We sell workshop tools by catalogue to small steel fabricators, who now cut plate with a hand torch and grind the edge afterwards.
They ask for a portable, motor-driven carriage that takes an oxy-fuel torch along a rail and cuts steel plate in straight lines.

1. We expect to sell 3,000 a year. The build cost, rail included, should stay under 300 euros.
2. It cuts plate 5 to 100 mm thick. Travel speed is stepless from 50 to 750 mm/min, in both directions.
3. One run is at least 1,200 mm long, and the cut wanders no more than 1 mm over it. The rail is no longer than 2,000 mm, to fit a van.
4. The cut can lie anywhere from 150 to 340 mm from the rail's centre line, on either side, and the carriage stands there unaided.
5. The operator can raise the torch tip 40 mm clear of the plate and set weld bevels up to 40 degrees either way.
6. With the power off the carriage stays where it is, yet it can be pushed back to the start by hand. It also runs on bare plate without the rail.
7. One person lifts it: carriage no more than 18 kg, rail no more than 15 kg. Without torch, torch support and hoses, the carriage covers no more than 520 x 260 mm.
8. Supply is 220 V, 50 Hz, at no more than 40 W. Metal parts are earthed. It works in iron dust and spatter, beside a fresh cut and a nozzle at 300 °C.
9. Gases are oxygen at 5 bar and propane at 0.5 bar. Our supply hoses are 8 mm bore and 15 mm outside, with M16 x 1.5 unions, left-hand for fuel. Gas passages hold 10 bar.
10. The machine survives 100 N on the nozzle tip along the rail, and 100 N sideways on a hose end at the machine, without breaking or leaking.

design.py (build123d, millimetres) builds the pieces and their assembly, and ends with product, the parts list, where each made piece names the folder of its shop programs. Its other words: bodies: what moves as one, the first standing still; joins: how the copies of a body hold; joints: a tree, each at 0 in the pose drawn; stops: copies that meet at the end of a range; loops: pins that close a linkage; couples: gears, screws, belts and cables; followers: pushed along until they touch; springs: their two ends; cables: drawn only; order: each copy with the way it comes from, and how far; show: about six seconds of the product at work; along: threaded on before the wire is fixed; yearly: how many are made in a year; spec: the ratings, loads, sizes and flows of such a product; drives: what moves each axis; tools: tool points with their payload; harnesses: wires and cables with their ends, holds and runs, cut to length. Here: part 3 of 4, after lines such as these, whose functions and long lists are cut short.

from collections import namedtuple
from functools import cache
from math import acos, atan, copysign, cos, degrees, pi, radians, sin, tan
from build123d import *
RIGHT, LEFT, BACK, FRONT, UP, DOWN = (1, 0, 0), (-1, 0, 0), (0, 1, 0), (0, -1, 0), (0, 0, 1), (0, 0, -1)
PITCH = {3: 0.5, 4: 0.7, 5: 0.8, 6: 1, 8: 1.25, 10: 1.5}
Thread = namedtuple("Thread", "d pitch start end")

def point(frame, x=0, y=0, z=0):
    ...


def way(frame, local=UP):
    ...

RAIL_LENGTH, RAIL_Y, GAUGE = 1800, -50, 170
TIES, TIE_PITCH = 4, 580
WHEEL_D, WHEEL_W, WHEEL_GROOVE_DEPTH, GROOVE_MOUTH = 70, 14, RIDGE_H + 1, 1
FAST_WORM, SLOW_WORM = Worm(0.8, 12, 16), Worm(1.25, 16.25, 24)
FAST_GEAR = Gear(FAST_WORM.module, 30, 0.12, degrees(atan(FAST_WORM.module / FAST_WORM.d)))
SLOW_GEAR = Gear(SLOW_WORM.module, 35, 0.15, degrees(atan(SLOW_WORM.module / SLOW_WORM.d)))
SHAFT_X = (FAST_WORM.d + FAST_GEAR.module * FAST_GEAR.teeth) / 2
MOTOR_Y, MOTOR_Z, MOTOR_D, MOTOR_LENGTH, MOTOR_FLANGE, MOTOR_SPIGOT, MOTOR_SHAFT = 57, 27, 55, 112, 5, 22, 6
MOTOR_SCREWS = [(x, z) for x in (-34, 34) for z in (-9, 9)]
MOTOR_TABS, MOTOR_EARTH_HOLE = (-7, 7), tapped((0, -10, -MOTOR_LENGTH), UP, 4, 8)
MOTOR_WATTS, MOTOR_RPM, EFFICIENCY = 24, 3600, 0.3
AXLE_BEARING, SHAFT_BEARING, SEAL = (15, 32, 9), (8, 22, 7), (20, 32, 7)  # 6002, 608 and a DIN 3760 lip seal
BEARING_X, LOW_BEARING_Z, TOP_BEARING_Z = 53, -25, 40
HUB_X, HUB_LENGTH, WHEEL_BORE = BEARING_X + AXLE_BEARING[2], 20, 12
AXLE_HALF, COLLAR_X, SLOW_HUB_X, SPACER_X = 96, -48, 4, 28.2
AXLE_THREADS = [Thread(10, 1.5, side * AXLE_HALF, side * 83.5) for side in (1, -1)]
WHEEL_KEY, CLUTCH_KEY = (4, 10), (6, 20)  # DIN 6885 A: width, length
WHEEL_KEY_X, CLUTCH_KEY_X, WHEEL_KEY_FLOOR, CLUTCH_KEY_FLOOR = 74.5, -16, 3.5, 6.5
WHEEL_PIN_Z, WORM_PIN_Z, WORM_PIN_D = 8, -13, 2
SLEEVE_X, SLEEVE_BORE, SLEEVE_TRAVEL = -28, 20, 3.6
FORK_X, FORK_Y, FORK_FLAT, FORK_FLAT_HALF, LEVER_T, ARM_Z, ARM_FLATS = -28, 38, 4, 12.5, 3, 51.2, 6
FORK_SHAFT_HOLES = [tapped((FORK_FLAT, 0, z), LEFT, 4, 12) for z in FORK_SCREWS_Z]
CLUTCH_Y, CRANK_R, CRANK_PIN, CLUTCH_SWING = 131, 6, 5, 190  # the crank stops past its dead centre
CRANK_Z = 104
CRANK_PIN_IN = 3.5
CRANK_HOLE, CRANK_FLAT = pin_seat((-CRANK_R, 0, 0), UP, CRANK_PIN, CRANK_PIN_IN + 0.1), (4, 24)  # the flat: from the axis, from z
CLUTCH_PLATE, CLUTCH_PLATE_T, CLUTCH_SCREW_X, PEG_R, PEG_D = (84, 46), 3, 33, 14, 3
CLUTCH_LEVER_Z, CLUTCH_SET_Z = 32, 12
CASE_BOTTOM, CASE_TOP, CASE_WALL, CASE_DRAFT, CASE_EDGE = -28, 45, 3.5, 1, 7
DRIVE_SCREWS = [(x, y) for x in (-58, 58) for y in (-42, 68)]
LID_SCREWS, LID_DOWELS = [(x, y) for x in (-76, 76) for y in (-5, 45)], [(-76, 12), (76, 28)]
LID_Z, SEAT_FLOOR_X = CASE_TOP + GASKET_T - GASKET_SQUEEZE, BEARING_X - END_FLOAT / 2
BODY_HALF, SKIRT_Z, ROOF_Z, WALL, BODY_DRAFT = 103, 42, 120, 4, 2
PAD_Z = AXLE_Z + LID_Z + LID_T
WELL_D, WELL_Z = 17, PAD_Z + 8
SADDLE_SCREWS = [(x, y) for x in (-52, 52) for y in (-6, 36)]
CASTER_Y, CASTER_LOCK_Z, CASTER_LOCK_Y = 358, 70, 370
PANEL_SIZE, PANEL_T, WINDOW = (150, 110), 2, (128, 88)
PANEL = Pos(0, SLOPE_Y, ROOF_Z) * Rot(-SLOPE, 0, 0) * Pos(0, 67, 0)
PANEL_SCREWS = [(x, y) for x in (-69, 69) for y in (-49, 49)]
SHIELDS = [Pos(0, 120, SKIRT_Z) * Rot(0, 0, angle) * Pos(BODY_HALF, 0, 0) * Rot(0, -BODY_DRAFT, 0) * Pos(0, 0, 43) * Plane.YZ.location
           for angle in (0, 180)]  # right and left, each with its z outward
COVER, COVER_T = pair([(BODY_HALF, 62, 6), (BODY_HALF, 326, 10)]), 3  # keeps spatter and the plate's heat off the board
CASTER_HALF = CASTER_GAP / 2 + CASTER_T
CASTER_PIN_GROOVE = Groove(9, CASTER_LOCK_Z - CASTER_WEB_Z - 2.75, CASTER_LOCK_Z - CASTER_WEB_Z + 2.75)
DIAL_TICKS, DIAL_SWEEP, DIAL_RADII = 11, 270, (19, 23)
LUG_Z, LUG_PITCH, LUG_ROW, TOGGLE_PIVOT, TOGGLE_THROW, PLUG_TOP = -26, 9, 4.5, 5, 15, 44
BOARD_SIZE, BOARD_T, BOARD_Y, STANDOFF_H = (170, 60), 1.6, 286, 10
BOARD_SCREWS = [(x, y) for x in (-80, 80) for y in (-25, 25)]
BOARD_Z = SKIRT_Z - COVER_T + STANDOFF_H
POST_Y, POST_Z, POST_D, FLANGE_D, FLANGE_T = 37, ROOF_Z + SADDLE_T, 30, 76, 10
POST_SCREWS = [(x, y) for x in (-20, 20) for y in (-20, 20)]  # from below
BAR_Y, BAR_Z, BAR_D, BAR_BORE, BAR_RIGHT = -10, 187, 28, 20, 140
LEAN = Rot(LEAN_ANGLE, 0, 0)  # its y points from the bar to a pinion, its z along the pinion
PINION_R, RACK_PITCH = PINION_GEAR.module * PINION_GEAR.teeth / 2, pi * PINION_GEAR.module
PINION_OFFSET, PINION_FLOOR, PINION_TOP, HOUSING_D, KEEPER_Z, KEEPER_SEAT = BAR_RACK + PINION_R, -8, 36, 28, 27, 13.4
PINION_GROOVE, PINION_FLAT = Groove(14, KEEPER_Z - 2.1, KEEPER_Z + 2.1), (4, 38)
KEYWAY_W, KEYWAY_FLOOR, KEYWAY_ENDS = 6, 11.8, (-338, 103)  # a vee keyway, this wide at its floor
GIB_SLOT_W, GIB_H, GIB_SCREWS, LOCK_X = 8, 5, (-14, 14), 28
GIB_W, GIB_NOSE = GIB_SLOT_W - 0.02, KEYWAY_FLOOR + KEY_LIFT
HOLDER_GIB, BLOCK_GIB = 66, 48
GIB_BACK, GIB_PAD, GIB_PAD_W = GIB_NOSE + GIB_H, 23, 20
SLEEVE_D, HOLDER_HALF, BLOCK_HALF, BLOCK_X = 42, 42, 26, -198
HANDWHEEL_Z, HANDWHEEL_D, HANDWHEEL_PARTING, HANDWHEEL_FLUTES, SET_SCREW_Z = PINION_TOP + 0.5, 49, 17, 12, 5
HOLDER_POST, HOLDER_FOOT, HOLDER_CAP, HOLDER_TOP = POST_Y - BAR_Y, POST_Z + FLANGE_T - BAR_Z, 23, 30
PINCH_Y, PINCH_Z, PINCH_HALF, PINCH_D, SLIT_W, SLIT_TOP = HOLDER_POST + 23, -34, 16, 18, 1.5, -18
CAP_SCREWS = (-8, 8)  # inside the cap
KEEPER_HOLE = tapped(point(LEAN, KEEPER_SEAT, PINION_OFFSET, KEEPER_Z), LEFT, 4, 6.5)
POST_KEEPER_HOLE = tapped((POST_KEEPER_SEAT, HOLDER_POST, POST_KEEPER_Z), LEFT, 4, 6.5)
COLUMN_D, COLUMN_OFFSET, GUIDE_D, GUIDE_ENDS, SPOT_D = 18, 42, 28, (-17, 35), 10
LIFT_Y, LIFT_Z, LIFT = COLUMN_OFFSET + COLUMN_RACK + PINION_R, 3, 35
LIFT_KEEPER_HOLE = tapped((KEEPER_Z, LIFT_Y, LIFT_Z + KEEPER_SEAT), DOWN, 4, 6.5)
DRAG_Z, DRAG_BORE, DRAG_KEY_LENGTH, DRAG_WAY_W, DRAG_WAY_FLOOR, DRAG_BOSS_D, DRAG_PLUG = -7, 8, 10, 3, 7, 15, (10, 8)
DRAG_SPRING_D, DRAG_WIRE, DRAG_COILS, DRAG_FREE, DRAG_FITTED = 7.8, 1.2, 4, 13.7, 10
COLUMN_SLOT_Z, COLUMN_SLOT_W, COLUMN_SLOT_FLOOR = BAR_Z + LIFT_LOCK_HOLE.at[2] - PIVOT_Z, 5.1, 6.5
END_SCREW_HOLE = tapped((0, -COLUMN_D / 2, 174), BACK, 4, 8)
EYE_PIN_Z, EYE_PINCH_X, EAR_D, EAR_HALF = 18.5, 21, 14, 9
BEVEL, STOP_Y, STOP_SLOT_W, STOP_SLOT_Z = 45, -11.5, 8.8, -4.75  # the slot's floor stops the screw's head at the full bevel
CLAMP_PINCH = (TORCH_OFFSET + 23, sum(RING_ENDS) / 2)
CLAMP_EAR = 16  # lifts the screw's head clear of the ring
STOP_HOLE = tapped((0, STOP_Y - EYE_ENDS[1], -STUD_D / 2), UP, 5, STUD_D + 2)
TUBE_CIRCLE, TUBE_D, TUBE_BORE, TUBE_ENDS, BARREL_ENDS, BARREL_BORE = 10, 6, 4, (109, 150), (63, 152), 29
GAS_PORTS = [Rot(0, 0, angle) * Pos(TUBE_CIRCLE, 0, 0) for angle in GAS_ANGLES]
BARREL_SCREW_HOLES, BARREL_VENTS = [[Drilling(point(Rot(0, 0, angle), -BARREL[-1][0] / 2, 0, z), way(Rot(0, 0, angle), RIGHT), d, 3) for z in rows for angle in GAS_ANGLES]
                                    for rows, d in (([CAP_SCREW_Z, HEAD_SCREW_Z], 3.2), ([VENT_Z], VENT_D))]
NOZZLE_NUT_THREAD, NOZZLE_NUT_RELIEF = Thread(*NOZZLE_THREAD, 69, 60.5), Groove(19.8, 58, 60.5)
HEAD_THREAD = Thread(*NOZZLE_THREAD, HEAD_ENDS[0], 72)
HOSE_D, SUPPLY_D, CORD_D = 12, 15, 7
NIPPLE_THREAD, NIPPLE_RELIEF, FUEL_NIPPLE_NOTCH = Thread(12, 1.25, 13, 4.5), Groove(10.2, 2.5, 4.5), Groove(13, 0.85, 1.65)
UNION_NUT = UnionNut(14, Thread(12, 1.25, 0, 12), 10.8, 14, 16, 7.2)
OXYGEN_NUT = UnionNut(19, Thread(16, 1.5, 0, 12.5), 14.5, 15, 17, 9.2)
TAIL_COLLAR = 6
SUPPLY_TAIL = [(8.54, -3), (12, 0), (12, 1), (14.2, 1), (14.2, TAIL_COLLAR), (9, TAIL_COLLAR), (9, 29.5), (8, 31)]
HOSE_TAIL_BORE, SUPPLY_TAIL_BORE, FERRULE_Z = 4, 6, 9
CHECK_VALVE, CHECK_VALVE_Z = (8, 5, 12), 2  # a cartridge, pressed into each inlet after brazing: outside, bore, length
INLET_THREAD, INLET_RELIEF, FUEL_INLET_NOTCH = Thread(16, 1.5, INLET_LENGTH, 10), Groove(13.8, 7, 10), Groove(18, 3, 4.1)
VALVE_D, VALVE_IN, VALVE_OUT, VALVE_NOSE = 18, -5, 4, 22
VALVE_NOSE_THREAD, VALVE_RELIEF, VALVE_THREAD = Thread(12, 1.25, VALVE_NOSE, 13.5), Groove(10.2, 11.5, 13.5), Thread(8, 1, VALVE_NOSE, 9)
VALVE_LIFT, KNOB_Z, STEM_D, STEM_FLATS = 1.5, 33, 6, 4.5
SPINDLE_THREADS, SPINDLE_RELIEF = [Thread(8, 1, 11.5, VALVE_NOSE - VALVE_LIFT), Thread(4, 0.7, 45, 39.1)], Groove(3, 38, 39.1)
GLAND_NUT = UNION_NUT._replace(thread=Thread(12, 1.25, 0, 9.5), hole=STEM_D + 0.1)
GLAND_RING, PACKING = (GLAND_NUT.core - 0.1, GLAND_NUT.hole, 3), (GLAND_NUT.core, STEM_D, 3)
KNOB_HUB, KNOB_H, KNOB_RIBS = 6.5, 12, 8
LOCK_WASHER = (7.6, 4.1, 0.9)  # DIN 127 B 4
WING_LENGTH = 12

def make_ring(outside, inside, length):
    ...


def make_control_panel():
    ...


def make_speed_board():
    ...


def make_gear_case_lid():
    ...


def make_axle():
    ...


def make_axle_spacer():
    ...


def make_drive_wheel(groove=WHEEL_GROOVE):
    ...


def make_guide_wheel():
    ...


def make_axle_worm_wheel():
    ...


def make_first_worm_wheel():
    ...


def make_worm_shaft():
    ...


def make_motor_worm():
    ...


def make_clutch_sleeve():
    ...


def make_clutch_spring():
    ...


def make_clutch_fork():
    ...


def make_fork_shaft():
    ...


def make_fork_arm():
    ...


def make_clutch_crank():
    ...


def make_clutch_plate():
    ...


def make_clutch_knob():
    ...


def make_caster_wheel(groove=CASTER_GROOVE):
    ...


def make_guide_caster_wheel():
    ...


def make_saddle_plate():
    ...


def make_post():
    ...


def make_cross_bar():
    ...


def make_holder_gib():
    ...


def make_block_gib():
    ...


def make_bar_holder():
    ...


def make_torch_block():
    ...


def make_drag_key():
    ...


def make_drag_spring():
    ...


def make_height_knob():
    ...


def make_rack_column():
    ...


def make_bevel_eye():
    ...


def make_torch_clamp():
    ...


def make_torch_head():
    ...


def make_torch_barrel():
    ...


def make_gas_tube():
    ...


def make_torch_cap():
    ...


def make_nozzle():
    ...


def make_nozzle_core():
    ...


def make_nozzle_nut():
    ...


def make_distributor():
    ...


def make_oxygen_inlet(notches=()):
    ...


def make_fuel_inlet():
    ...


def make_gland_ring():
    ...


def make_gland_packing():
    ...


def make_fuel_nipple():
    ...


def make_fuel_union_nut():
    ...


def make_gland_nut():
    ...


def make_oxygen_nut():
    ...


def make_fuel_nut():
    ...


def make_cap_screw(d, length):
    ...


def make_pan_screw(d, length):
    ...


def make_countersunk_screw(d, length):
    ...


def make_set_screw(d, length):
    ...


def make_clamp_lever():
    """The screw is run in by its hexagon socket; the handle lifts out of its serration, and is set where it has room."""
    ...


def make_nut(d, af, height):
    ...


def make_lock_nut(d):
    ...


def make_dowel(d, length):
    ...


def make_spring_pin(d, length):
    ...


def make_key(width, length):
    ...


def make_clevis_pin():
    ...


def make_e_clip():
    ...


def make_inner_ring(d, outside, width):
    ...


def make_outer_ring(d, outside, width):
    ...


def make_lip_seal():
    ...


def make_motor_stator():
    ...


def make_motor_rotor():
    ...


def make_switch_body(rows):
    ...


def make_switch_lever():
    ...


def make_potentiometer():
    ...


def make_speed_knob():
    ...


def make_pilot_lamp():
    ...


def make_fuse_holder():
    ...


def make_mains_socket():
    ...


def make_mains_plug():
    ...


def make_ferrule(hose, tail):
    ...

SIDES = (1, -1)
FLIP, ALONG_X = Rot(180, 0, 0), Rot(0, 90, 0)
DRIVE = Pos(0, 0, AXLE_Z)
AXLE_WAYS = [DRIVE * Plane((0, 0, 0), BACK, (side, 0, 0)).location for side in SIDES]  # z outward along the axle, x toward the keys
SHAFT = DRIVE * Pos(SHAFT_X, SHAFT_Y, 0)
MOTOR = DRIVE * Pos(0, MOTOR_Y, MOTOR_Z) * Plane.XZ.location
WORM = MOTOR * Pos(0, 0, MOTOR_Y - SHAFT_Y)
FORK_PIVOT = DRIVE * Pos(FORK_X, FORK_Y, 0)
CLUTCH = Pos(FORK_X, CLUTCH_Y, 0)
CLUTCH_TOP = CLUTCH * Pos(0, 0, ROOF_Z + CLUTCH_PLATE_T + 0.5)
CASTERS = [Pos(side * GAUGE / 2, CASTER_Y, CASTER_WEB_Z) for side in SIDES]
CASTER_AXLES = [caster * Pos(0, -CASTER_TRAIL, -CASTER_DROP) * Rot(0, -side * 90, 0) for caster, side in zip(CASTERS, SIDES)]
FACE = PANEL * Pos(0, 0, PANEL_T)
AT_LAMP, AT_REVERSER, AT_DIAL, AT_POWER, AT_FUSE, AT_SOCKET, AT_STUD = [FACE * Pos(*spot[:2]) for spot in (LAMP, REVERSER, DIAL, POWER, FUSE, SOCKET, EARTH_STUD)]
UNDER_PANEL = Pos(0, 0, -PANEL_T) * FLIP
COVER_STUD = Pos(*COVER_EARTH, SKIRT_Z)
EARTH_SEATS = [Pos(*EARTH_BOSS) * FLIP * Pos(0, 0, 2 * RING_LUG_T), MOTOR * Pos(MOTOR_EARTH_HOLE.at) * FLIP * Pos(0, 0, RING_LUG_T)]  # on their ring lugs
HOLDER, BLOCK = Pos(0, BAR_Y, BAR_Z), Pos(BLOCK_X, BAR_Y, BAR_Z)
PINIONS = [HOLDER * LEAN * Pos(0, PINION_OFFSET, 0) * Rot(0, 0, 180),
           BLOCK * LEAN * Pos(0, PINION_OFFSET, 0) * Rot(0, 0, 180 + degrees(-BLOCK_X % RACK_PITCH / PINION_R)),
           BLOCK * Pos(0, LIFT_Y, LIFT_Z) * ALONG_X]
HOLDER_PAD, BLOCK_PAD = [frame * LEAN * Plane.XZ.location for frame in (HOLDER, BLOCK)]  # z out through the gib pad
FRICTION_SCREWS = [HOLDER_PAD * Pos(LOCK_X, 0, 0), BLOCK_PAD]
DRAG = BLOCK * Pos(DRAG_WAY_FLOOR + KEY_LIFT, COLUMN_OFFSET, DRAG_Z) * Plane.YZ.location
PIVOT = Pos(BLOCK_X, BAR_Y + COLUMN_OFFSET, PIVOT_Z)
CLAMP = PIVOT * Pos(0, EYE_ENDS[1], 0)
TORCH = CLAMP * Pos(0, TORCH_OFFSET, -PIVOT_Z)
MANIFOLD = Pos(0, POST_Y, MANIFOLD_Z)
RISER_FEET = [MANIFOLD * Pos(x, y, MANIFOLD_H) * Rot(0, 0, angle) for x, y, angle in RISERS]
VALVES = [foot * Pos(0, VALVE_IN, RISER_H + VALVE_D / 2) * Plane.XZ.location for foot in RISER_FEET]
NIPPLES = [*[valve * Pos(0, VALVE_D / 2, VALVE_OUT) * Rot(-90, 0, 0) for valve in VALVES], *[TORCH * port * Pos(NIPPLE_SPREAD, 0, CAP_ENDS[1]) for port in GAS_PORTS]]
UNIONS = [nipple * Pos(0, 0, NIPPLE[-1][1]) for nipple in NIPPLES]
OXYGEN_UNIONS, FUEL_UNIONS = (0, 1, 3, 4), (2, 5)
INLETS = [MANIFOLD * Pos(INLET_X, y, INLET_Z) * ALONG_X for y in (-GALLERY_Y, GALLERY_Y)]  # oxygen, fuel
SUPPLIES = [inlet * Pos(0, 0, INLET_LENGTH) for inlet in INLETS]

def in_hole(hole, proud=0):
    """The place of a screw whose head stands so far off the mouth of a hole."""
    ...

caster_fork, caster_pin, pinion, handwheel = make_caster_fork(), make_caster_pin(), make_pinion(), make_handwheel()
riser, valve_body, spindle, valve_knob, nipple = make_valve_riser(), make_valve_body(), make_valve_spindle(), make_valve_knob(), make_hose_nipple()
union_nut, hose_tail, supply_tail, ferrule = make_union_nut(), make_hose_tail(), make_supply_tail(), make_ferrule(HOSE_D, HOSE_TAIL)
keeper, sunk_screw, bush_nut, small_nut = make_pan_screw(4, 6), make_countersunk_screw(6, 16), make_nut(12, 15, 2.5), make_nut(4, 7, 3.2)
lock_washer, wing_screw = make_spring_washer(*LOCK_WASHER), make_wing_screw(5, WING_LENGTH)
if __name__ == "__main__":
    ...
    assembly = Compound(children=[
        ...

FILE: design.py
        DRIVE * Pos(0, 0, LID_Z) * make_gear_case_lid(),  # Gear case lid-1
        *[DRIVE * Pos(x, y, CASE_TOP - 6) * make_dowel(4, 10) for x, y in LID_DOWELS],  # Lid dowel
        *[Pos(x, y, PAD_Z) * make_cap_screw(4, 12) for x, y in LID_SCREWS],  # Lid screw
        *[Pos(x, y, WELL_Z) * make_cap_screw(6, 20) for x, y in DRIVE_SCREWS],  # Drive screw
        AXLE_WAYS[0] * make_axle(),  # Axle-1
        AXLE_WAYS[0] * Pos(0, 0, SHAFT_X) * make_axle_worm_wheel(),  # Axle worm wheel-1
        AXLE_WAYS[0] * Pos(0, 0, SPACER_X) * make_axle_spacer(),  # Axle spacer-1
        *[end * Pos(0, 0, BEARING_X) * make_inner_ring(*AXLE_BEARING) for end in AXLE_WAYS],  # Axle bearing inner
        *[end * Pos(0, 0, BEARING_X) * make_outer_ring(*AXLE_BEARING) for end in AXLE_WAYS],  # Axle bearing outer
        *[end * Pos(0, 0, HUB_X) * make_lip_seal() for end in AXLE_WAYS],  # Lip seal
        *[end * Pos(WHEEL_KEY_FLOOR, 0, WHEEL_KEY_X) * ALONG_X * make_key(*WHEEL_KEY) for end in AXLE_WAYS],  # Wheel key
        AXLE_WAYS[0] * Pos(0, 0, HUB_X) * make_drive_wheel(),  # Drive wheel-1
        AXLE_WAYS[1] * Pos(0, 0, HUB_X) * make_guide_wheel(),  # Guide wheel-1
        *[end * Pos(0, 0, HUB_X + HUB_LENGTH) * make_ring(20, 10.5, 2) for end in AXLE_WAYS],  # Wheel washer
        *[end * Pos(0, 0, HUB_X + HUB_LENGTH + 2) * make_lock_nut(10) for end in AXLE_WAYS],  # Wheel nut
        SHAFT * Rot(0, 0, -90) * make_worm_shaft(),  # Worm shaft-1
        SHAFT * Pos(0, 0, MOTOR_Z) * make_first_worm_wheel(),  # First worm wheel-1
        SHAFT * Pos(-8, 0, MOTOR_Z + WHEEL_PIN_Z) * ALONG_X * make_spring_pin(3, 16),  # Worm wheel pin-1
        *[SHAFT * Pos(0, 0, z) * make_inner_ring(*SHAFT_BEARING) for z in (LOW_BEARING_Z, TOP_BEARING_Z)],  # Shaft bearing inner
        *[SHAFT * Pos(0, 0, z) * make_outer_ring(*SHAFT_BEARING) for z in (LOW_BEARING_Z, TOP_BEARING_Z)],  # Shaft bearing outer
        MOTOR * make_motor_stator(),  # Motor stator-1
        MOTOR * make_motor_rotor(),  # Motor rotor-1
        WORM * make_motor_worm(),  # Motor worm-1
        WORM * Pos(-5, 0, WORM_PIN_Z) * ALONG_X * make_spring_pin(WORM_PIN_D, 10),  # Worm pin-1
        *[MOTOR * Pos(x, z, -MOTOR_FLANGE) * FLIP * lock_washer for x, z in MOTOR_SCREWS],  # Motor washer
        *[MOTOR * Pos(x, z, -MOTOR_FLANGE - LOCK_WASHER[2]) * FLIP * make_cap_screw(4, 12) for x, z in MOTOR_SCREWS],  # Motor screw

        AXLE_WAYS[0] * make_clutch_sleeve(),  # Clutch sleeve-1
        AXLE_WAYS[0] * Pos(CLUTCH_KEY_FLOOR, 0, CLUTCH_KEY_X) * ALONG_X * make_key(*CLUTCH_KEY),  # Clutch key-1
        AXLE_WAYS[0] * Pos(0, 0, COLLAR_X) * make_clutch_spring(),  # Clutch spring-1
        FORK_PIVOT * make_fork_shaft(),  # Fork shaft-1
        AXLE_WAYS[0] * Pos(0, 0, FORK_X + FORK_FLAT) * make_clutch_fork(),  # Clutch fork-1
        *[FORK_PIVOT * in_hole(hole, LEVER_T) * lock_washer for hole in FORK_SHAFT_HOLES],  # Fork washer
        *[FORK_PIVOT * in_hole(hole, LEVER_T + LOCK_WASHER[2]) * make_cap_screw(4, 10) for hole in FORK_SHAFT_HOLES],  # Fork screw
        FORK_PIVOT * Pos(0, 0, ARM_Z) * make_fork_arm(),  # Fork arm-1
        FORK_PIVOT * Pos(0, 0, ARM_Z + LEVER_T) * make_ring(12, 6.4, 1.6),  # Arm washer-1
        FORK_PIVOT * Pos(0, 0, ARM_Z + LEVER_T + 1.6) * make_lock_nut(6),  # Arm nut-1
        CLUTCH * Pos(0, 0, CRANK_Z) * make_clutch_crank(),  # Clutch crank-1
        CLUTCH * Pos(-CRANK_R, 0, CRANK_Z + CRANK_PIN_IN) * FLIP * make_dowel(CRANK_PIN, 8),  # Crank pin-1
        CLUTCH * Pos(0, 0, ROOF_Z) * make_clutch_plate(),  # Clutch plate-1
        *[CLUTCH * Pos(side * CLUTCH_SCREW_X, 0, ROOF_Z + CLUTCH_PLATE_T) * make_pan_screw(4, 8) for side in SIDES],  # Plate screw
        CLUTCH_TOP * Pos(0, 0, -0.5) * make_ring(20, 10.5, 0.5),  # Wave washer-1
        CLUTCH_TOP * make_clutch_knob(),  # Clutch knob-1
        CLUTCH_TOP * Pos(-PEG_R, 0, -CLUTCH_PLATE_T - 0.2) * make_dowel(PEG_D, 8),  # Stop peg-1
        CLUTCH_TOP * Pos(-3, 0, CLUTCH_LEVER_Z) * ALONG_X * make_dowel(6, 40),  # Clutch lever-1
        CLUTCH_TOP * Pos(CRANK_FLAT[0] + 8, 0, CLUTCH_SET_Z) * ALONG_X * make_set_screw(5, 8),  # Clutch set screw-1

        *[caster * caster_fork for caster in CASTERS],  # Caster fork
        *[caster * caster_pin for caster in CASTERS],  # Caster pin
        CASTER_AXLES[0] * make_caster_wheel(),  # Caster wheel-1
        CASTER_AXLES[1] * make_guide_caster_wheel(),  # Guide caster wheel-1
        *[axle * Pos(0, 0, -CASTER_HALF) * make_clevis_pin() for axle in CASTER_AXLES],  # Caster axle
        *[axle * Pos(0, 0, CASTER_HALF + 0.12) * Rot(0, 0, 90) * make_e_clip() for axle in CASTER_AXLES],  # Caster clip
        *[Pos(side * GAUGE / 2, CASTER_Y + CASTER_PIN_GROOVE.d / 2 + WING_LENGTH, CASTER_LOCK_Z) * Rot(-90, 0, 90) * wing_screw for side in SIDES],  # Wing screw

        PANEL * make_control_panel(),  # Control panel-1
        *[FACE * Pos(x, y) * make_pan_screw(4, 8) for x, y in PANEL_SCREWS],  # Panel screw
        AT_POWER * make_switch_body((0, 1)),  # Power switch-1
        AT_POWER * Pos(0, 0, TOGGLE_PIVOT) * Rot(TOGGLE_THROW, 0, 0) * make_switch_lever(),  # Power toggle-1
        AT_REVERSER * make_switch_body((-1, 0, 1)),  # Direction switch-1
        AT_REVERSER * Pos(0, 0, TOGGLE_PIVOT) * Rot(TOGGLE_THROW, 0, 0) * make_switch_lever(),  # Direction toggle-1
        AT_LAMP * make_pilot_lamp(),  # Pilot lamp-1
        AT_FUSE * make_fuse_holder(),  # Fuse holder-1
        *[place * bush_nut for place in (AT_POWER, AT_REVERSER, AT_LAMP * UNDER_PANEL, AT_FUSE * UNDER_PANEL)],  # Bush nut
        AT_DIAL * make_potentiometer(),  # Potentiometer-1
        AT_DIAL * Pos(0, 0, -10) * make_dowel(6, 28),  # Potentiometer shaft-1
        AT_DIAL * make_nut(10, 13, 2.5),  # Potentiometer nut-1
        AT_DIAL * Pos(0, 0, 1) * make_speed_knob(),  # Speed knob-1
        AT_SOCKET * make_mains_socket(),  # Mains socket-1
        AT_SOCKET * UNDER_PANEL * make_nut(16, 19, 3),  # Socket nut-1
        AT_SOCKET * make_mains_plug(),  # Mains plug-1
        *[place * make_pan_screw(4, 12) for place in (AT_STUD, COVER_STUD * Pos(0, 0, -COVER_T) * FLIP)],  # Earth stud
        *[place * Pos(0, 0, z) * small_nut for place in (AT_STUD * UNDER_PANEL, COVER_STUD) for z in (0.9, 4.9)],  # Earth nut
        *[seat * lock_washer for seat in (AT_STUD * UNDER_PANEL, *EARTH_SEATS, COVER_STUD)],  # Earth washer
        EARTH_SEATS[0] * Pos(0, 0, LOCK_WASHER[2]) * make_pan_screw(4, 10),  # Earth screw-1
        EARTH_SEATS[1] * Pos(0, 0, LOCK_WASHER[2]) * make_pan_screw(4, 8),  # Motor earth screw-1
        *[Pos(x, BOARD_Y + y, SKIRT_Z - COVER_T) * make_ring(4.2, 3, STANDOFF_H) for x, y in BOARD_SCREWS],  # Standoff
        Pos(0, BOARD_Y, BOARD_Z) * make_speed_board(),  # Speed board-1
        *[Pos(x, BOARD_Y + y, BOARD_Z + BOARD_T) * make_pan_screw(3, 6) for x, y in BOARD_SCREWS],  # Board screw

        Pos(0, 0, ROOF_Z) * make_saddle_plate(),  # Saddle plate-1
        *[Pos(x, y, POST_Z) * sunk_screw for x, y in SADDLE_SCREWS],  # Saddle screw
        Pos(0, POST_Y, POST_Z) * make_post(),  # Post-1
        *[Pos(x, POST_Y + y, ROOF_Z) * FLIP * make_countersunk_screw(6, 14) for x, y in POST_SCREWS],  # Post screw
        HOLDER * make_bar_holder(),  # Bar holder-1
        HOLDER * Pos(PINCH_HALF, PINCH_Y, PINCH_Z) * ALONG_X * make_clamp_lever(),  # Clamp lever-1
        HOLDER * LEAN * ALONG_X * make_cross_bar(),  # Cross bar-1
        BLOCK * make_torch_block(),  # Torch block-1
        HOLDER_PAD * Pos(0, 0, GIB_NOSE) * make_holder_gib(),  # Holder gib-1
        BLOCK_PAD * Pos(0, 0, GIB_NOSE) * make_block_gib(),  # Block gib-1
        *[pad * Pos(x, 0, GIB_PAD) * make_pan_screw(4, 10) for pad in (HOLDER_PAD, BLOCK_PAD) for x in GIB_SCREWS],  # Gib screw
        *[place * Pos(0, 0, GIB_BACK + 10) * make_set_screw(5, 10) for place in FRICTION_SCREWS],  # Friction screw
        *[place * Pos(0, 0, GIB_PAD) * make_nut(5, 8, 2.5) for place in FRICTION_SCREWS],  # Friction nut
        HOLDER_PAD * Pos(-LOCK_X, 0, GIB_BACK + WING_LENGTH) * Rot(0, 0, 90) * wing_screw,  # Wing screw-3
        PIVOT * Pos(-COLUMN_SLOT_FLOOR - WING_LENGTH, 0, COLUMN_SLOT_Z) * Rot(0, -90, 90) * wing_screw,  # Wing screw-4
        DRAG * make_drag_key(),  # Drag key-1
        DRAG * Pos(0, 0, DRAG_KEY_LENGTH) * make_drag_spring(),  # Drag spring-1
        DRAG * Pos(0, 0, DRAG_KEY_LENGTH + DRAG_FITTED + DRAG_PLUG[1]) * make_set_screw(*DRAG_PLUG),  # Drag screw-1
        *[place * pinion for place in PINIONS],  # Pinion
        *[place * Pos(0, 0, HANDWHEEL_Z) * handwheel for place in PINIONS[:2]],  # Handwheel
        PINIONS[2] * Pos(0, 0, HANDWHEEL_Z) * make_height_knob(),  # Height knob-1
        *[place * Pos(PINION_FLAT[0] + 6, 0, HANDWHEEL_Z + SET_SCREW_Z) * ALONG_X * make_set_screw(5, 6) for place in PINIONS],  # Handwheel screw
        *[frame * in_hole(hole) * keeper for frame, hole in ((HOLDER, KEEPER_HOLE), (HOLDER, POST_KEEPER_HOLE), (BLOCK, KEEPER_HOLE), (BLOCK, LIFT_KEEPER_HOLE))],  # Keeper screw

        PIVOT * make_rack_column(),  # Rack column-1
        PIVOT * in_hole(END_SCREW_HOLE) * keeper,  # End screw-1
        PIVOT * make_bevel_eye(),  # Bevel eye-1
        PIVOT * Pos(-12, 0, EYE_PIN_Z) * ALONG_X * make_spring_pin(3, 24),  # Eye pin-1
        CLAMP * make_torch_clamp(),  # Torch clamp-1
        CLAMP * in_hole(STOP_HOLE) * make_cap_screw(5, 16),  # Bevel stop screw-1
        PIVOT * Pos(EYE_PINCH_X, 0, -EAR_HALF) * Rot(180, 0, 90) * make_cap_screw(6, 20),  # Pinch screw-1
        CLAMP * Pos(CLAMP_EAR, *CLAMP_PINCH) * ALONG_X * make_cap_screw(6, 25),  # Long pinch screw-1

        TORCH * make_torch_head(),  # Torch head-1
        *[TORCH * port * Pos(0, 0, TUBE_ENDS[0]) * make_gas_tube() for port in GAS_PORTS],  # Gas tube
        TORCH * make_torch_barrel(),  # Torch barrel-1
        *[TORCH * in_hole(hole) * make_pan_screw(3, 6) for hole in BARREL_SCREW_HOLES],  # Barrel screw
        TORCH * make_torch_cap(),  # Torch cap-1
        TORCH * make_nozzle_core(),  # Nozzle core-1
        TORCH * make_nozzle(),  # Nozzle-1
        TORCH * make_nozzle_nut(),  # Nozzle nut-1

        MANIFOLD * make_distributor(),  # Distributor-1
        *[HOLDER * Pos(x, HOLDER_POST, HOLDER_CAP) * FLIP * make_cap_screw(5, 16) for x in CAP_SCREWS],  # Distributor screw
        *[foot * riser for foot in RISER_FEET],  # Valve riser
        *[valve * valve_body for valve in VALVES],  # Valve body
        *[valve * spindle for valve in VALVES],  # Valve spindle
        *[valve * Pos(0, 0, VALVE_NOSE) * make_gland_ring() for valve in VALVES],  # Gland ring
        *[valve * Pos(0, 0, VALVE_NOSE + GLAND_RING[2]) * make_gland_packing() for valve in VALVES],  # Gland packing
        *[valve * Pos(0, 0, VALVE_NOSE + GLAND_RING[2] + PACKING[2] - GLAND_NUT.depth) * make_gland_nut() for valve in VALVES],  # Gland nut
        *[valve * Pos(0, 0, KNOB_Z) * valve_knob for valve in VALVES[:2]],  # Oxygen knob
        VALVES[2] * Pos(0, 0, KNOB_Z) * valve_knob,  # Fuel knob-1
        *[valve * Pos(0, 0, KNOB_Z + KNOB_HUB) * make_lock_nut(4) for valve in VALVES],  # Knob nut
        *[NIPPLES[k] * nipple for k in OXYGEN_UNIONS],  # Hose nipple
        *[NIPPLES[k] * make_fuel_nipple() for k in FUEL_UNIONS],  # Fuel nipple
        *[union * hose_tail for union in UNIONS],  # Hose tail
        *[UNIONS[k] * Pos(0, 0, TAIL_COLLAR - UNION_NUT.depth) * union_nut for k in OXYGEN_UNIONS],  # Union nut
        *[UNIONS[k] * Pos(0, 0, TAIL_COLLAR - UNION_NUT.depth) * make_fuel_union_nut() for k in FUEL_UNIONS],  # Fuel union nut
        *[union * Pos(0, 0, FERRULE_Z) * ferrule for union in UNIONS],  # Hose ferrule
        INLETS[0] * make_oxygen_inlet(),  # Oxygen inlet-1
        INLETS[1] * make_fuel_inlet(),  # Fuel inlet-1
        INLETS[0] * Pos(0, 0, CHECK_VALVE_Z) * make_ring(*CHECK_VALVE),  # Oxygen check valve-1
        INLETS[1] * Pos(0, 0, CHECK_VALVE_Z) * make_ring(*CHECK_VALVE),  # Fuel check valve-1
        *[union * supply_tail for union in SUPPLIES],  # Supply tail
        SUPPLIES[0] * Pos(0, 0, TAIL_COLLAR - OXYGEN_NUT.depth) * make_oxygen_nut(),  # Oxygen nut-1
        SUPPLIES[1] * Pos(0, 0, TAIL_COLLAR - OXYGEN_NUT.depth) * make_fuel_nut(),  # Fuel nut-1
        *[union * Pos(0, 0, FERRULE_Z) * make_ferrule(SUPPLY_D, SUPPLY_TAIL) for union in SUPPLIES],  # Supply ferrule
    ])


# ======== The product

def copies(name, *numbers):
    return [f"{name}-{n}" for n in numbers]


def every(name, count):
    return copies(name, *range(1, count + 1))


def ones(*names, n=1):
    return [f"{name}-{n}" for name in names]


def threads(male, *sizes):
    return [{"male": male, "d": t.d, "pitch": t.pitch, "from": [0, 0, t.start], "to": [0, 0, t.end]} for t in sizes]


def made(folder, material, finish, **more):
    return {"folder": folder, "material": material, "finish": finish, **more}


def bought(name, finish=None, **more):
    return {"bought": name, **({"finish": finish} if finish else {}), **more}


def put(what, side=None, travel=40, **more):
    return {"put": [what] if isinstance(what, str) else what, **({"from": side, "travel": travel} if side else {}), **more}


def group(name, *steps):
    return {"group": name, "steps": list(steps)}


def past_toggle(side):
    """The way off a switch's bush, and then aside for its leaning lever."""
    return [way(PANEL, (0, side * y, side * z)) for y, z in ((0, 10), (-2.5, 0), (0, 30))]


def joint(name, kind, on, moves, frame, axis=UP, **more):
    return {"name": name, "type": kind, "on": on, "moves": moves, "at": point(frame), "axis": way(frame, axis), **more}


DIE_CAST, CHILL_CAST = "aluminium A380", "aluminium A356"
MILD, FREE_CUTTING, BRASS, SHEET = "mild steel S235", "free-cutting steel 11SMnPb30", "brass C360", "steel DC01"
BODY_PAINT, SLIDE_PAINT, TORCH_PAINT, YELLOW = "#cdc3a0 paint", "#b3a48c paint", "#77746c paint", "#e0b060 paint"
VALVE_NAMES, VALVE_KNOBS = ("preheat valve", "cutting valve", "fuel valve"), ("Oxygen knob-1", "Oxygen knob-2", "Fuel knob-1")
RATIO = FAST_GEAR.teeth * SLOW_GEAR.teeth
TOP_SPEED = MOTOR_RPM / RATIO * pi * WHEEL_D / 60  # mm a second: 754 mm a minute
WHEEL_LOAD, WHEEL_GRIP = 111, 0.2  # N on the two drive wheels; dry steel on steel
PULL = min(MOTOR_WATTS * EFFICIENCY / TOP_SPEED * 1000, WHEEL_GRIP * WHEEL_LOAD)  # N: the wheels slip long before the motor stalls
TURN_PER_MM = degrees(1 / PINION_R)
TRAVEL = [RAIL_Y - RAIL_LENGTH / 2 + WHEEL_D / 2, RAIL_Y + RAIL_LENGTH / 2 - CASTER_Y]
BLOCK_OUT, BAR_OUT = KEYWAY_ENDS[0] - BLOCK_X + BLOCK_GIB / 2, HOLDER_GIB / 2 - KEYWAY_ENDS[1]
BLOCK_IN, SWIVEL = 51, [-26, 231]  # until the torch's fittings meet the body or the shield; the bar is drawn in to swing it over the nose

PIECES = {
    "Rail bar": made("rail_bar", MILD, "#6e665c paint"),
    "Rail tie": made("rail_tie", MILD, "#6e665c paint"),
    "Body": made("body", DIE_CAST, BODY_PAINT),
    "Bottom cover": made("bottom_cover", SHEET, "zinc steel"),
    "Dust seal": made("dust_seal", "silicone", "black rubber"),
    "Loom bar": made("loom_bar", SHEET, "zinc steel"),
    "Heat shield": made("heat_shield", SHEET, "#2e2a28 paint"),
    "Shield spacer": made("shield_spacer", FREE_CUTTING, "zinc steel"),
    "Gear case": made("gear_case", DIE_CAST, YELLOW),
    "Gear case lid": made("gear_case_lid", DIE_CAST, YELLOW),
    "Lid gasket": made("lid_gasket", "rubber NBR", "black rubber"),
    "Axle": made("axle", "steel C45", "steel", threads=threads(True, *AXLE_THREADS)),
    "Axle spacer": made("axle_spacer", FREE_CUTTING, "steel"),
    "Axle worm wheel": made("axle_worm_wheel", "phosphor bronze", "bronze"),
    "Drive wheel": made("drive_wheel", "steel C45", "zinc steel"),
    "Guide wheel": made("guide_wheel", "steel C45", "zinc steel"),
    "Worm shaft": made("worm_shaft", "steel C45", "steel"),
    "First worm wheel": made("first_worm_wheel", "phosphor bronze", "bronze"),
    "Motor worm": made("motor_worm", "case-hardening steel 16MnCr5", "steel"),
    "Clutch sleeve": made("clutch_sleeve", "steel C45", "steel"),
    "Clutch spring": made("clutch_spring", "spring steel", "steel"),
    "Fork shaft": made("fork_shaft", FREE_CUTTING, "steel"),
    "Clutch fork": made("clutch_fork", MILD, "zinc steel"),
    "Fork arm": made("fork_arm", MILD, "zinc steel"),
    "Clutch crank": made("clutch_crank", FREE_CUTTING, "zinc steel"),
    "Clutch plate": made("clutch_plate", SHEET, "blackened steel"),
    "Clutch knob": made("clutch_knob", "aluminium 6061-T6", "aluminium"),
    "Caster fork": made("caster_fork", SHEET, "zinc steel"),
    "Caster pin": made("caster_pin", MILD, "zinc steel"),
    "Caster wheel": made("caster_wheel", FREE_CUTTING, "zinc steel"),
    "Guide caster wheel": made("guide_caster_wheel", FREE_CUTTING, "zinc steel"),
    "Control panel": made("control_panel", "aluminium 5052-H32", "aluminium"),
    "Speed board": made("speed_board", "FR4", "green plastic"),
    "Saddle plate": made("saddle_plate", MILD, BODY_PAINT),
    "Post": made("post", "steel C45", SLIDE_PAINT),
    "Bar holder": made("bar_holder", CHILL_CAST, SLIDE_PAINT),
    "Cross bar": made("cross_bar", MILD, "zinc steel"),
    "Torch block": made("torch_block", CHILL_CAST, TORCH_PAINT),
    "Holder gib": made("holder_gib", BRASS, "brass"),
    "Block gib": made("block_gib", BRASS, "brass"),
    "Drag key": made("drag_key", BRASS, "brass"),
    "Drag spring": made("drag_spring", "spring steel", "steel"),
    "Pinion": made("pinion", "steel C45", "blackened steel"),
    "Handwheel": made("handwheel", DIE_CAST, "#a39b8b paint"),
    "Height knob": made("height_knob", DIE_CAST, "aluminium"),
    "Rack column": made("rack_column", "steel C45", "blackened steel"),
    "Bevel eye": made("bevel_eye", CHILL_CAST, "#45423e paint"),
    "Torch clamp": made("torch_clamp", CHILL_CAST, "#45423e paint"),
    "Torch head": made("torch_head", BRASS, "brass", threads=threads(False, HEAD_THREAD)),
    "Gas tube": made("gas_tube", "brass C260", "brass"),
    "Torch barrel": made("torch_barrel", "brass C260", "brass"),
    "Torch cap": made("torch_cap", BRASS, "brass"),
    "Nozzle core": made("nozzle_core", BRASS, "brass"),
    "Nozzle": made("nozzle", "copper", "copper"),
    "Nozzle nut": made("nozzle_nut", BRASS, "brass", threads=threads(True, NOZZLE_NUT_THREAD)),
    "Distributor": made("distributor", "brass CW617N", "brass"),
    "Valve riser": made("valve_riser", BRASS, "brass"),
    "Valve body": made("valve_body", BRASS, "brass", threads=threads(True, VALVE_NOSE_THREAD) + threads(False, VALVE_THREAD)),
    "Valve spindle": made("valve_spindle", "stainless steel 303", "stainless steel", threads=threads(True, *SPINDLE_THREADS)),
    "Gland packing": made("gland_packing", "PTFE", "white plastic"),
    "Gland ring": made("gland_ring", BRASS, "brass"),
    "Gland nut": made("gland_nut", BRASS, "brass", threads=threads(False, GLAND_NUT.thread)),
    "Union nut": made("union_nut", BRASS, "brass", threads=threads(False, UNION_NUT.thread)),
    "Fuel union nut": made("fuel_union_nut", BRASS, "brass", threads=threads(False, UNION_NUT.thread)),
    "Oxygen knob": made("valve_knob", "PA6-GF30", "#4a4c9c plastic"),
    "Fuel knob": made("valve_knob", "PA6-GF30", "#c0392b plastic"),
    "Hose nipple": made("hose_nipple", BRASS, "brass", threads=threads(True, NIPPLE_THREAD)),
    "Fuel nipple": made("fuel_nipple", BRASS, "brass", threads=threads(True, NIPPLE_THREAD)),
    "Hose tail": made("hose_tail", BRASS, "brass"),
    "Supply tail": made("supply_tail", BRASS, "brass"),
    "Oxygen inlet": made("oxygen_inlet", BRASS, "brass", threads=threads(True, INLET_THREAD)),
    "Fuel inlet": made("fuel_inlet", BRASS, "brass", threads=threads(True, INLET_THREAD)),
    "Oxygen nut": made("oxygen_nut", BRASS, "brass", threads=threads(False, OXYGEN_NUT.thread)),
    "Fuel nut": made("fuel_nut", BRASS, "brass", threads=threads(False, OXYGEN_NUT.thread)),

    **{name: bought(size) for name, size in {
        "Cover screw": "ISO7045 M4x8", "Shield screw": "ISO7045 M6x25", "Lid dowel": "ISO2338 4x10", "Lid screw": "ISO4762 M4x12",
        "Drive screw": "ISO4762 M6x20", "Axle bearing inner": "BEARING 6002", "Axle bearing outer": "BEARING 6002", "Wheel washer": "ISO7089 M10",
        "Wheel nut": "ISO7040 M10", "Loom screw": "ISO7045 M4x8", "Shaft bearing inner": "BEARING 608", "Shaft bearing outer": "BEARING 608",
        "Motor earth screw": "ISO7045 M4x8", "Motor screw": "ISO4762 M4x12", "Fork screw": "ISO4762 M4x10", "Arm washer": "ISO7089 M6", "Arm nut": "ISO7040 M6",
        "Crank pin": "ISO2338 5x8", "Plate screw": "ISO7045 M4x8", "Wave washer": "DIN137 M10", "Stop peg": "ISO2338 3x8", "Clutch lever": "ISO2338 6x40",
        "Clutch set screw": "ISO4026 M5x8", "Caster clip": "DIN6799 6", "Panel screw": "ISO7045 M4x8", "Earth stud": "ISO7045 M4x12",
        "Earth nut": "ISO4032 M4", "Earth screw": "ISO7045 M4x10", "Standoff": "STANDOFF M3x10", "Board screw": "ISO7045 M3x6",
        "Saddle screw": "ISO10642 M6x16", "Post screw": "ISO10642 M6x14", "Gib screw": "ISO7045 M4x10", "Friction screw": "ISO4026 M5x10",
        "Handwheel screw": "ISO4026 M5x6", "Keeper screw": "ISO7045 M4x6", "End screw": "ISO7045 M4x6", "Drag screw": "ISO4026 M10x8",
        "Bevel stop screw": "ISO4762 M5x16", "Distributor screw": "ISO4762 M5x16", "Knob nut": "ISO10511 M4", "Friction nut": "ISO4035 M5"}.items()},
    "Barrel screw": bought("ISO7045 M3x6 with thread lock"),  # coated by the supplier
    "Lip seal": bought("shaft seal DIN 3760 A 20 x 32 x 7", "black rubber", material="rubber NBR", grams=6),
    **{name: bought("spring lock washer DIN 127 B 4", "zinc steel") for name in ("Earth washer", "Motor washer", "Fork washer")},
    **{name: bought(f"slotted spring pin ISO 8752 {size}", "blackened steel", material="spring steel")
       for name, size in (("Worm wheel pin", "3 x 16"), ("Worm pin", "2 x 10"), ("Eye pin", "3 x 24"))},
    "Wheel key": bought("parallel key DIN 6885 A 4 x 4 x 10", "steel"),

    "Clutch key": bought("parallel key DIN 6885 A 6 x 6 x 20", "steel"),
    "Caster axle": bought("grooved clevis pin 8 x 22", "zinc steel"),
    "Wing screw": bought("wing screw DIN 316 M5 x 12", "zinc steel", threads=threads(True, Thread(5, 0.8, 0, -WING_LENGTH))),
    "Pinch screw": bought("ISO4762 M6x20"),
    "Long pinch screw": bought("ISO4762 M6x25"),
    "Clamp lever": bought("adjustable (ratchet) clamping lever 63, M8 x 32", "chrome", threads=threads(True, Thread(8, 1.25, 0, -2 * PINCH_HALF))),
    "Motor stator": bought("brushed DC motor 110 V 24 W 3600 rpm, frame 55", "black paint", grams=900, threads=[
        {"male": False, "d": 4, "pitch": PITCH[4], "from": MOTOR_EARTH_HOLE.at, "to": point(Pos(MOTOR_EARTH_HOLE.at), z=MOTOR_EARTH_HOLE.tap_depth)}]),
    "Motor rotor": bought("brushed DC motor 110 V 24 W 3600 rpm, frame 55", "steel", grams=350),
    "Power switch": bought("toggle switch DPST 250 V 6 A", "chrome", grams=22, threads=threads(True, Thread(12, 1, 8, -PANEL_T))),
    "Power toggle": bought("toggle switch DPST 250 V 6 A", "chrome", grams=3),
    "Direction switch": bought("toggle switch DPDT centre off 250 V 6 A", "chrome", grams=25, threads=threads(True, Thread(12, 1, 8, -PANEL_T))),
    "Direction toggle": bought("toggle switch DPDT centre off 250 V 6 A", "chrome", grams=3),
    "Pilot lamp": bought("neon pilot lamp 220 V 0.2 W", "red plastic", grams=6, threads=threads(True, Thread(12, 1, 0, -12))),
    "Fuse holder": bought("panel fuse holder 250 V with fuse 5 x 20 T1A", "black plastic", grams=8, threads=threads(True, Thread(12, 1, 0, -12))),
    "Bush nut": bought("panel nut M12 x 1", "chrome", threads=threads(False, Thread(12, 1, 0, 2.5))),
    "Potentiometer": bought("potentiometer 10 k 2 W 500 V", "zinc steel", grams=25, threads=threads(True, Thread(10, 0.75, 6, -PANEL_T))),
    "Potentiometer shaft": bought("potentiometer 10 k 2 W 500 V", "steel", grams=6),
    "Potentiometer nut": bought("panel nut M10 x 0.75", "chrome", threads=threads(False, Thread(10, 0.75, 0, 2.5))),
    "Speed knob": bought("pointer knob 35 for a knurled shaft of 6", "black plastic", grams=14),
    "Mains socket": bought("round panel connector GX16, 3 pins, 250 V 5 A", "chrome", grams=14, threads=threads(True, Thread(16, 1, 0, -10), Thread(16, 1, 9, 2))),
    "Socket nut": bought("panel nut M16 x 1", "chrome", threads=threads(False, Thread(16, 1, 0, 3))),
    "Mains plug": bought("locking cord plug GX16 with cord clamp, 3 sockets, 250 V 5 A", "chrome", grams=22, threads=threads(False, Thread(16, 1, 2, 9))),
    "Hose ferrule": bought("crimp ferrule for hose of 12", "brass", material="brass C260"),
    "Supply ferrule": bought("crimp ferrule for hose of 15", "brass", material="brass C260"),
    "Oxygen check valve": bought("press-in check valve cartridge 8 x 12, FKM seat, cleaned for oxygen", "brass", material=BRASS),
    "Fuel check valve": bought("press-in check valve cartridge 8 x 12, FKM seat, for fuel gas", "brass", material=BRASS),
}

# The six unions, first at the valves and then at the torch: preheat oxygen, cutting oxygen, fuel
NIPPLE_COPIES = [*copies("Hose nipple", 1, 2), "Fuel nipple-1", *copies("Hose nipple", 3, 4), "Fuel nipple-2"]
NUT_COPIES = [*copies("Union nut", 1, 2), "Fuel union nut-1", *copies("Union nut", 3, 4), "Fuel union nut-2"]
# The caster forks swivel only off the rail; on it their wing screws lock them, so they count to the carriage
BODIES = {
    "rail": every("Rail bar", 2) + every("Rail tie", TIES),
    "carriage": [*ones("Body", "Bottom cover", "Gear case", "Lid gasket", "Gear case lid", "Motor stator", "Clutch plate", "Wave washer", "Control panel",
                       "Power switch", "Direction switch", "Pilot lamp", "Fuse holder", "Potentiometer", "Potentiometer nut", "Mains socket", "Socket nut",
                       "Mains plug", "Earth stud", "Earth screw", "Motor earth screw", "Dust seal", "Loom bar", "Speed board", "Saddle plate", "Post"), "Earth stud-2", *every("Shield spacer", 8),
                 *[copy for name in ("Lid dowel", "Axle bearing outer", "Lip seal", "Shaft bearing outer", "Plate screw",
                                     "Caster fork", "Caster pin", "Caster axle", "Caster clip", "Wing screw", "Loom screw") for copy in every(name, 2)],
                 *[copy for name in ("Cover screw", "Heat shield", "Shield screw", "Earth washer", "Earth nut", "Lid screw", "Drive screw", "Motor washer", "Motor screw", "Panel screw", "Bush nut",
                                     "Standoff", "Board screw", "Saddle screw", "Post screw") for copy in every(name, 4)]],
    "axle": [*ones("Axle", "Axle spacer", "Clutch key", "Clutch spring", "Drive wheel", "Guide wheel"),
             *[copy for n in (1, 2) for copy in ones("Axle bearing inner", "Wheel key", "Wheel washer", "Wheel nut", n=n)]],
    "worm wheel": ones("Axle worm wheel"),
    "worm shaft": ones("Worm shaft", "First worm wheel", "Worm wheel pin") + every("Shaft bearing inner", 2),
    "rotor": ones("Motor rotor", "Motor worm", "Worm pin"),
    "sleeve": ones("Clutch sleeve"),
    "fork": ones("Fork shaft", "Clutch fork", "Fork arm", "Arm washer", "Arm nut") + every("Fork washer", 2) + every("Fork screw", 2),
    "clutch knob": ones("Clutch crank", "Crank pin", "Clutch knob", "Stop peg", "Clutch lever", "Clutch set screw"),
    "right caster": ["Caster wheel-1"],
    "left caster": ["Guide caster wheel-1"],
    "power toggle": ones("Power toggle"),
    "direction toggle": ones("Direction toggle"),
    "speed knob": ones("Potentiometer shaft", "Speed knob"),
    "holder": [*ones("Bar holder", "Clamp lever", "Holder gib", "Friction screw", "Distributor", "Oxygen check valve", "Fuel check valve", "Oxygen nut", "Fuel nut"),
               "Friction nut-1", "Wing screw-3", *ones("Oxygen inlet", "Fuel inlet"), *NIPPLE_COPIES[:3], *NUT_COPIES[:3],
               *[copy for n in (1, 2) for copy in ones("Gib screw", "Keeper screw", "Distributor screw", "Supply tail", "Supply ferrule", n=n)],
               *[copy for n in (1, 2, 3) for copy in ones("Valve riser", "Valve body", "Gland ring", "Gland packing", "Gland nut", "Hose tail", "Hose ferrule", n=n)]],
    "bar": ones("Cross bar"),
    "cross handwheel": ones("Pinion", "Handwheel", "Handwheel screw"),
    "block": [*ones("Torch block", "Block gib", "Drag key", "Drag spring", "Drag screw"), "Friction screw-2", "Friction nut-2", "Wing screw-4",
              *copies("Gib screw", 3, 4), *copies("Keeper screw", 3, 4)],
    "block handwheel": ones("Pinion", "Handwheel", "Handwheel screw", n=2),
    "height knob": ["Pinion-3", "Height knob-1", "Handwheel screw-3"],
    "column": ones("Rack column", "End screw", "Bevel eye", "Eye pin", "Pinch screw"),
    "torch": [*ones("Torch clamp", "Bevel stop screw", "Torch head", "Torch barrel", "Torch cap", "Nozzle core", "Nozzle", "Nozzle nut", "Long pinch screw"),
              *every("Gas tube", 3), *every("Barrel screw", 6), *NIPPLE_COPIES[3:], *NUT_COPIES[3:], *copies("Hose tail", 4, 5, 6), *copies("Hose ferrule", 4, 5, 6)],
    **{name: [f"Valve spindle-{n}", knob, f"Knob nut-{n}"] for n, (name, knob) in enumerate(zip(VALVE_NAMES, VALVE_KNOBS), 1)},
}

JOINS = [
    *[[tie, bar, "weld"] for tie in every("Rail tie", TIES) for bar in every("Rail bar", 2)],  # MIG fillets, in a jig that holds the ridges straight and to gauge
    *[[f"Caster pin-{n}", f"Caster fork-{n}", "weld"] for n in (1, 2)],  # projection welds
    *[[copy, "Gear case-1", "press"] for copy in (*every("Lip seal", 2), *every("Lid dowel", 2))],
    *[[copy, "Axle-1", "press"] for copy in every("Axle bearing inner", 2)],
    *[[copy, "Worm shaft-1", "press"] for copy in (*every("Shaft bearing inner", 2), "Worm wheel pin-1")],
    *[[copy, "Bottom cover-1", "press"] for copy in every("Standoff", 4)],  # self-clinching
    *[[*ones(*two), "press"] for two in (("Worm pin", "Motor worm"), ("Crank pin", "Clutch crank"), ("Stop peg", "Clutch knob"), ("Clutch lever", "Clutch knob"),
                                         ("Speed knob", "Potentiometer shaft"), ("Eye pin", "Bevel eye"),
                                         ("Oxygen check valve", "Oxygen inlet"), ("Fuel check valve", "Fuel inlet"))],
    ["Rack column-1", "Bevel eye-1", "glue"],  # a slip fit, turned until the pin enters; retaining compound fills its play
    ["Dust seal-1", "Bottom cover-1", "glue"],  # silicone adhesive
    ["Torch clamp-1", "Torch barrel-1", "clamp"],
    *[[copy, "Distributor-1", "solder"] for copy in (*every("Valve riser", 3), *ones("Oxygen inlet", "Fuel inlet"))],
    *[[copy, end, "solder"] for copy in every("Gas tube", 3) for end in ones("Torch head", "Torch cap")],
    *[[copy, "Torch cap-1", "solder"] for copy in NIPPLE_COPIES[3:]],
    *[[copy, f"Valve body-{n}", "solder"] for n in (1, 2, 3) for copy in (f"Valve riser-{n}", NIPPLE_COPIES[n - 1])],
    # each ferrule is crimped on its tail with the hose between them
    *[[f"Hose ferrule-{n}", f"Hose tail-{n}", "crimp"] for n in range(1, 7)],
    *[[f"Supply ferrule-{n}", f"Supply tail-{n}", "crimp"] for n in (1, 2)],
]

JOINTS = [
    joint("travel", "slide", "rail", "carriage", DRIVE, BACK, range=TRAVEL, lifts_off=True),  # the rail has no end stops
    joint("swivel", "hinge", "carriage", "holder", Pos(0, POST_Y, BAR_Z), range=SWIVEL, after={"height": 25}, holds_by=ones("Bar holder", "Post")),
    joint("cross feed", "slide", "holder", "bar", HOLDER, RIGHT, range=[BAR_OUT, BLOCK_IN - BLOCK_OUT], after={"block": BLOCK_OUT}, holds_by=ones("Holder gib", "Cross bar")),
    joint("block", "slide", "bar", "block", BLOCK, RIGHT, range=[BLOCK_OUT, BLOCK_IN], holds_by=ones("Block gib", "Cross bar")),
    joint("height", "slide", "block", "column", BLOCK * Pos(0, COLUMN_OFFSET, 0), range=[-LIFT, LIFT], after={"bevel": BEVEL},  # upright, the tip meets the plate
          holds_by=ones("Drag key", "Rack column")),  # the wing screw locks it for a long cut
    joint("bevel", "hinge", "column", "torch", PIVOT, BACK, range=[-BEVEL, BEVEL], holds_by=ones("Bevel eye", "Torch clamp")),
    joint("axle", "hinge", "carriage", "axle", DRIVE, RIGHT),
    joint("worm wheel", "hinge", "carriage", "worm wheel", DRIVE * Pos(SHAFT_X, 0, 0), RIGHT),
    joint("worm shaft", "hinge", "carriage", "worm shaft", SHAFT),
    joint("rotor", "hinge", "carriage", "rotor", MOTOR, DOWN),
    joint("right caster", "hinge", "carriage", "right caster", CASTER_AXLES[0], DOWN),
    joint("left caster", "hinge", "carriage", "left caster", CASTER_AXLES[1]),
    joint("clutch", "hinge", "carriage", "clutch knob", CLUTCH * Pos(0, 0, ROOF_Z), range=[0, CLUTCH_SWING], holds_by=ones("Wave washer", "Clutch knob")),
    joint("fork", "hinge", "carriage", "fork", FORK_PIVOT),
    joint("sleeve", "slide", "axle", "sleeve", DRIVE * Pos(CLUTCH_KEY_X, 0, 0), RIGHT, range=[-SLEEVE_TRAVEL, 0]),
    joint("cross handwheel", "hinge", "holder", "cross handwheel", PINIONS[0] * Pos(0, 0, KEEPER_Z)),
    joint("block handwheel", "hinge", "block", "block handwheel", PINIONS[1] * Pos(0, 0, KEEPER_Z)),
    joint("height knob", "hinge", "block", "height knob", PINIONS[2] * Pos(0, 0, KEEPER_Z)),
    joint("power", "hinge", "carriage", "power toggle", AT_POWER * Pos(0, 0, TOGGLE_PIVOT), RIGHT, range=[-2 * TOGGLE_THROW, 0], holds_by=ones("Power switch", "Power toggle")),
    joint("direction", "hinge", "carriage", "direction toggle", AT_REVERSER * Pos(0, 0, TOGGLE_PIVOT), RIGHT, range=[-2 * TOGGLE_THROW, 0],
          holds_by=ones("Direction switch", "Direction toggle")),
    joint("speed", "hinge", "carriage", "speed knob", AT_DIAL, range=[-DIAL_SWEEP / 2, DIAL_SWEEP / 2]),
    *[joint(name, "screw", "holder", name, valve * Pos(0, 0, 16), pitch=VALVE_THREAD.pitch, range=[-360 * VALVE_LIFT, 360 * VALVE_LIFT]) for name, valve in zip(VALVE_NAMES, VALVES)],
]

ORDER = [
    put(every("Rail bar", 2)), put(every("Rail tie", TIES), UP),
    group("fork", put("Fork shaft-1"), put("Clutch fork-1", RIGHT), put(every("Fork washer", 2), RIGHT), put(every("Fork screw", 2), RIGHT),
          put("Clutch sleeve-1", FRONT)),
    group("axle", put("Axle-1"), put("Clutch spring-1", RIGHT, 160), put("Clutch key-1", BACK)),
    group("worm shaft", put("Worm shaft-1"), put("First worm wheel-1", UP), put("Worm wheel pin-1", RIGHT),  # both bearings are pressed on by their inner rings
          *[put(ones("Shaft bearing inner", "Shaft bearing outer", n=n), side) for n, side in ((1, DOWN), (2, UP))]),
    group("motor", put(ones("Motor stator", "Motor rotor")), put("Motor worm-1", FRONT), put("Worm pin-1", RIGHT)),
    group("motor earth screw", put("Motor earth screw-1"), put("Earth washer-3", FRONT)),
    group("drive",
          put("Gear case-1"), put(every("Lid dowel", 2), UP), put("@worm shaft", UP, 90),
          put("@fork", UP, 90), put("Axle worm wheel-1", path=[[1.3, 0, 0], [0, -3.5, 0], [15, 0, 0], [0, 0, 90]]), put("@axle", LEFT, 200), put("Axle spacer-1", RIGHT, 80),
          *[step for n, wheel, side in ((1, "Drive wheel-1", RIGHT), (2, "Guide wheel-1", LEFT)) for step in (
              put(ones("Axle bearing inner", "Axle bearing outer", n=n), side, 60), put(f"Lip seal-{n}", side, 60),
              put(f"Wheel key-{n}", path=[[0, 5, 0], [30 * side[0], 0, 0]]),
              put(wheel, side, 60), put(f"Wheel washer-{n}", side), put(f"Wheel nut-{n}", side))],
          put("@motor", BACK, 45, lead=pi * FAST_WORM.module, at=point(MOTOR)), put(every("Motor washer", 4), BACK, 20), put(every("Motor screw", 4), BACK, 20),
          put("Lid gasket-1", UP), put("Gear case lid-1", UP), put(every("Lid screw", 4), UP),
          put("Fork arm-1", UP), put("Arm washer-1", UP), put("Arm nut-1", UP), put("@motor earth screw", BACK)),
    group("crank", put("Clutch crank-1"), put("Crank pin-1", DOWN)),
    group("clutch knob", put("Clutch knob-1"), put("Stop peg-1", DOWN), put("Clutch lever-1", RIGHT)),
    *[group(f"caster {n}", put(f"Caster fork-{n}"), put(f"Caster pin-{n}", UP), put(wheel, DOWN), put(f"Caster axle-{n}", side),
            put(f"Caster clip-{n}", FRONT, 20)) for n, wheel, side in ((1, "Caster wheel-1", RIGHT), (2, "Guide caster wheel-1", LEFT))],
    group("panel",
          put("Control panel-1"), put(ones("Power switch", "Power toggle"), path=past_toggle(-1)), put(ones("Direction switch", "Direction toggle"), path=past_toggle(-1)),
          put(ones("Potentiometer", "Potentiometer shaft"), way(PANEL, DOWN)), put(ones("Pilot lamp", "Fuse holder", "Mains socket", "Earth stud"), way(PANEL)),
          put(every("Bush nut", 2), path=past_toggle(1)), put("Potentiometer nut-1", way(PANEL)),
          put([*copies("Bush nut", 3, 4), "Socket nut-1", "Earth washer-1"], way(PANEL, DOWN)),
          *[put(nut, way(PANEL, DOWN)) for nut in every("Earth nut", 2)], put("Speed knob-1", way(PANEL))),
    group("earth screw", put("Earth screw-1"), put("Earth washer-2", UP)),
    group("cover", put("Bottom cover-1"), put(every("Standoff", 4), DOWN), put("Speed board-1", UP), put(every("Board screw", 4), UP),
          put("Earth stud-2", DOWN), put("Earth washer-4", UP), *[put(nut, UP) for nut in copies("Earth nut", 3, 4)], put("Dust seal-1", UP)),
    group("post", put("Saddle plate-1"), put("Post-1", UP), put(every("Post screw", 4), DOWN)),
    group("carriage",
          put("Body-1"), put("Clutch plate-1", UP), put(every("Plate screw", 2), UP), put("@crank", DOWN, 110), put("Wave washer-1", UP),
          put("@clutch knob", UP), put("Clutch set screw-1", RIGHT), put("@drive", DOWN, 100), put(every("Drive screw", 4), UP),
          put("@caster 1", DOWN), put("@caster 2", DOWN), put(every("Wing screw", 2), BACK),
          put("@panel", way(PANEL), 50), put(every("Panel screw", 4), way(PANEL)), put("@earth screw", DOWN, 70), put("Loom bar-1", DOWN), put(every("Loom screw", 2), DOWN),
          put("@cover", DOWN, 50), put(every("Cover screw", 4), DOWN),
          *[step for n, frame in enumerate(SHIELDS) for step in (
              put(copies("Shield spacer", 4 * n + 1, 4 * n + 2), way(frame)), put(f"Heat shield-{2 * n + 1}", way(frame)),
              put(copies("Shield spacer", 4 * n + 3, 4 * n + 4), way(frame)), put(f"Heat shield-{2 * n + 2}", way(frame)),
              put(copies("Shield screw", 2 * n + 1, 2 * n + 2), way(frame)))],
          put("@post", UP), put(every("Saddle screw", 4), UP)),
    put("@carriage", UP, 60),
    group("distributor",
          put("Distributor-1"), put(every("Valve riser", 3), UP), put(every("Valve body", 3), UP), put(NIPPLE_COPIES[:3], UP),
          put(ones("Oxygen inlet", "Fuel inlet"), RIGHT),  # all brazed in a jig, then degreased
          put(ones("Oxygen check valve", "Fuel check valve"), RIGHT),
          *[put(copy, way(valve), 50) for n, (valve, knob) in enumerate(zip(VALVES, VALVE_KNOBS), 1)
            for copy in (*ones("Valve spindle", "Gland ring", "Gland packing", "Gland nut", n=n), knob, f"Knob nut-{n}")]),
    group("holder", put("Bar holder-1"), put("@distributor", BACK, 100), put(every("Distributor screw", 2), DOWN, 100)),
    put("@holder", UP, 90), put("Keeper screw-2", RIGHT), put("Clamp lever-1", RIGHT),
    group("bar", put("Cross bar-1"), put(ones("Holder gib", "Block gib"), way(HOLDER_PAD))),
    group("column", put("Rack column-1"), put("Bevel eye-1", DOWN), put("Eye pin-1", LEFT)),
    group("slide", put("Torch block-1"), put("@column", DOWN, 150), put("Wing screw-4", LEFT), put("End screw-1", FRONT, 15),
          *[put(copy, RIGHT) for copy in ones("Drag key", "Drag spring", "Drag screw")],  # the screw is set flush, with thread locker
          put("Pinion-3", RIGHT, 60), put("Keeper screw-4", UP), put("Height knob-1", RIGHT), put("Handwheel screw-3", DOWN, 20)),
    put("@bar", LEFT, 200), put("@slide", LEFT, 270),
    put([*every("Gib screw", 4), *every("Friction screw", 2)], way(HOLDER_PAD), 20), put(["Wing screw-3", *every("Friction nut", 2)], way(HOLDER_PAD), 20),
    put(every("Pinion", 2), way(LEAN), 50), put(copies("Keeper screw", 1, 3), RIGHT), put(every("Handwheel", 2), path=[way(LEAN, (0, 0, 11)), (0, -40, 0)]),
    *[put(f"Handwheel screw-{n}", way(PINIONS[n - 1], RIGHT), 25) for n in (1, 2)],
    put("Torch clamp-1", BACK), put("Bevel stop screw-1", DOWN), put("Pinch screw-1", DOWN),
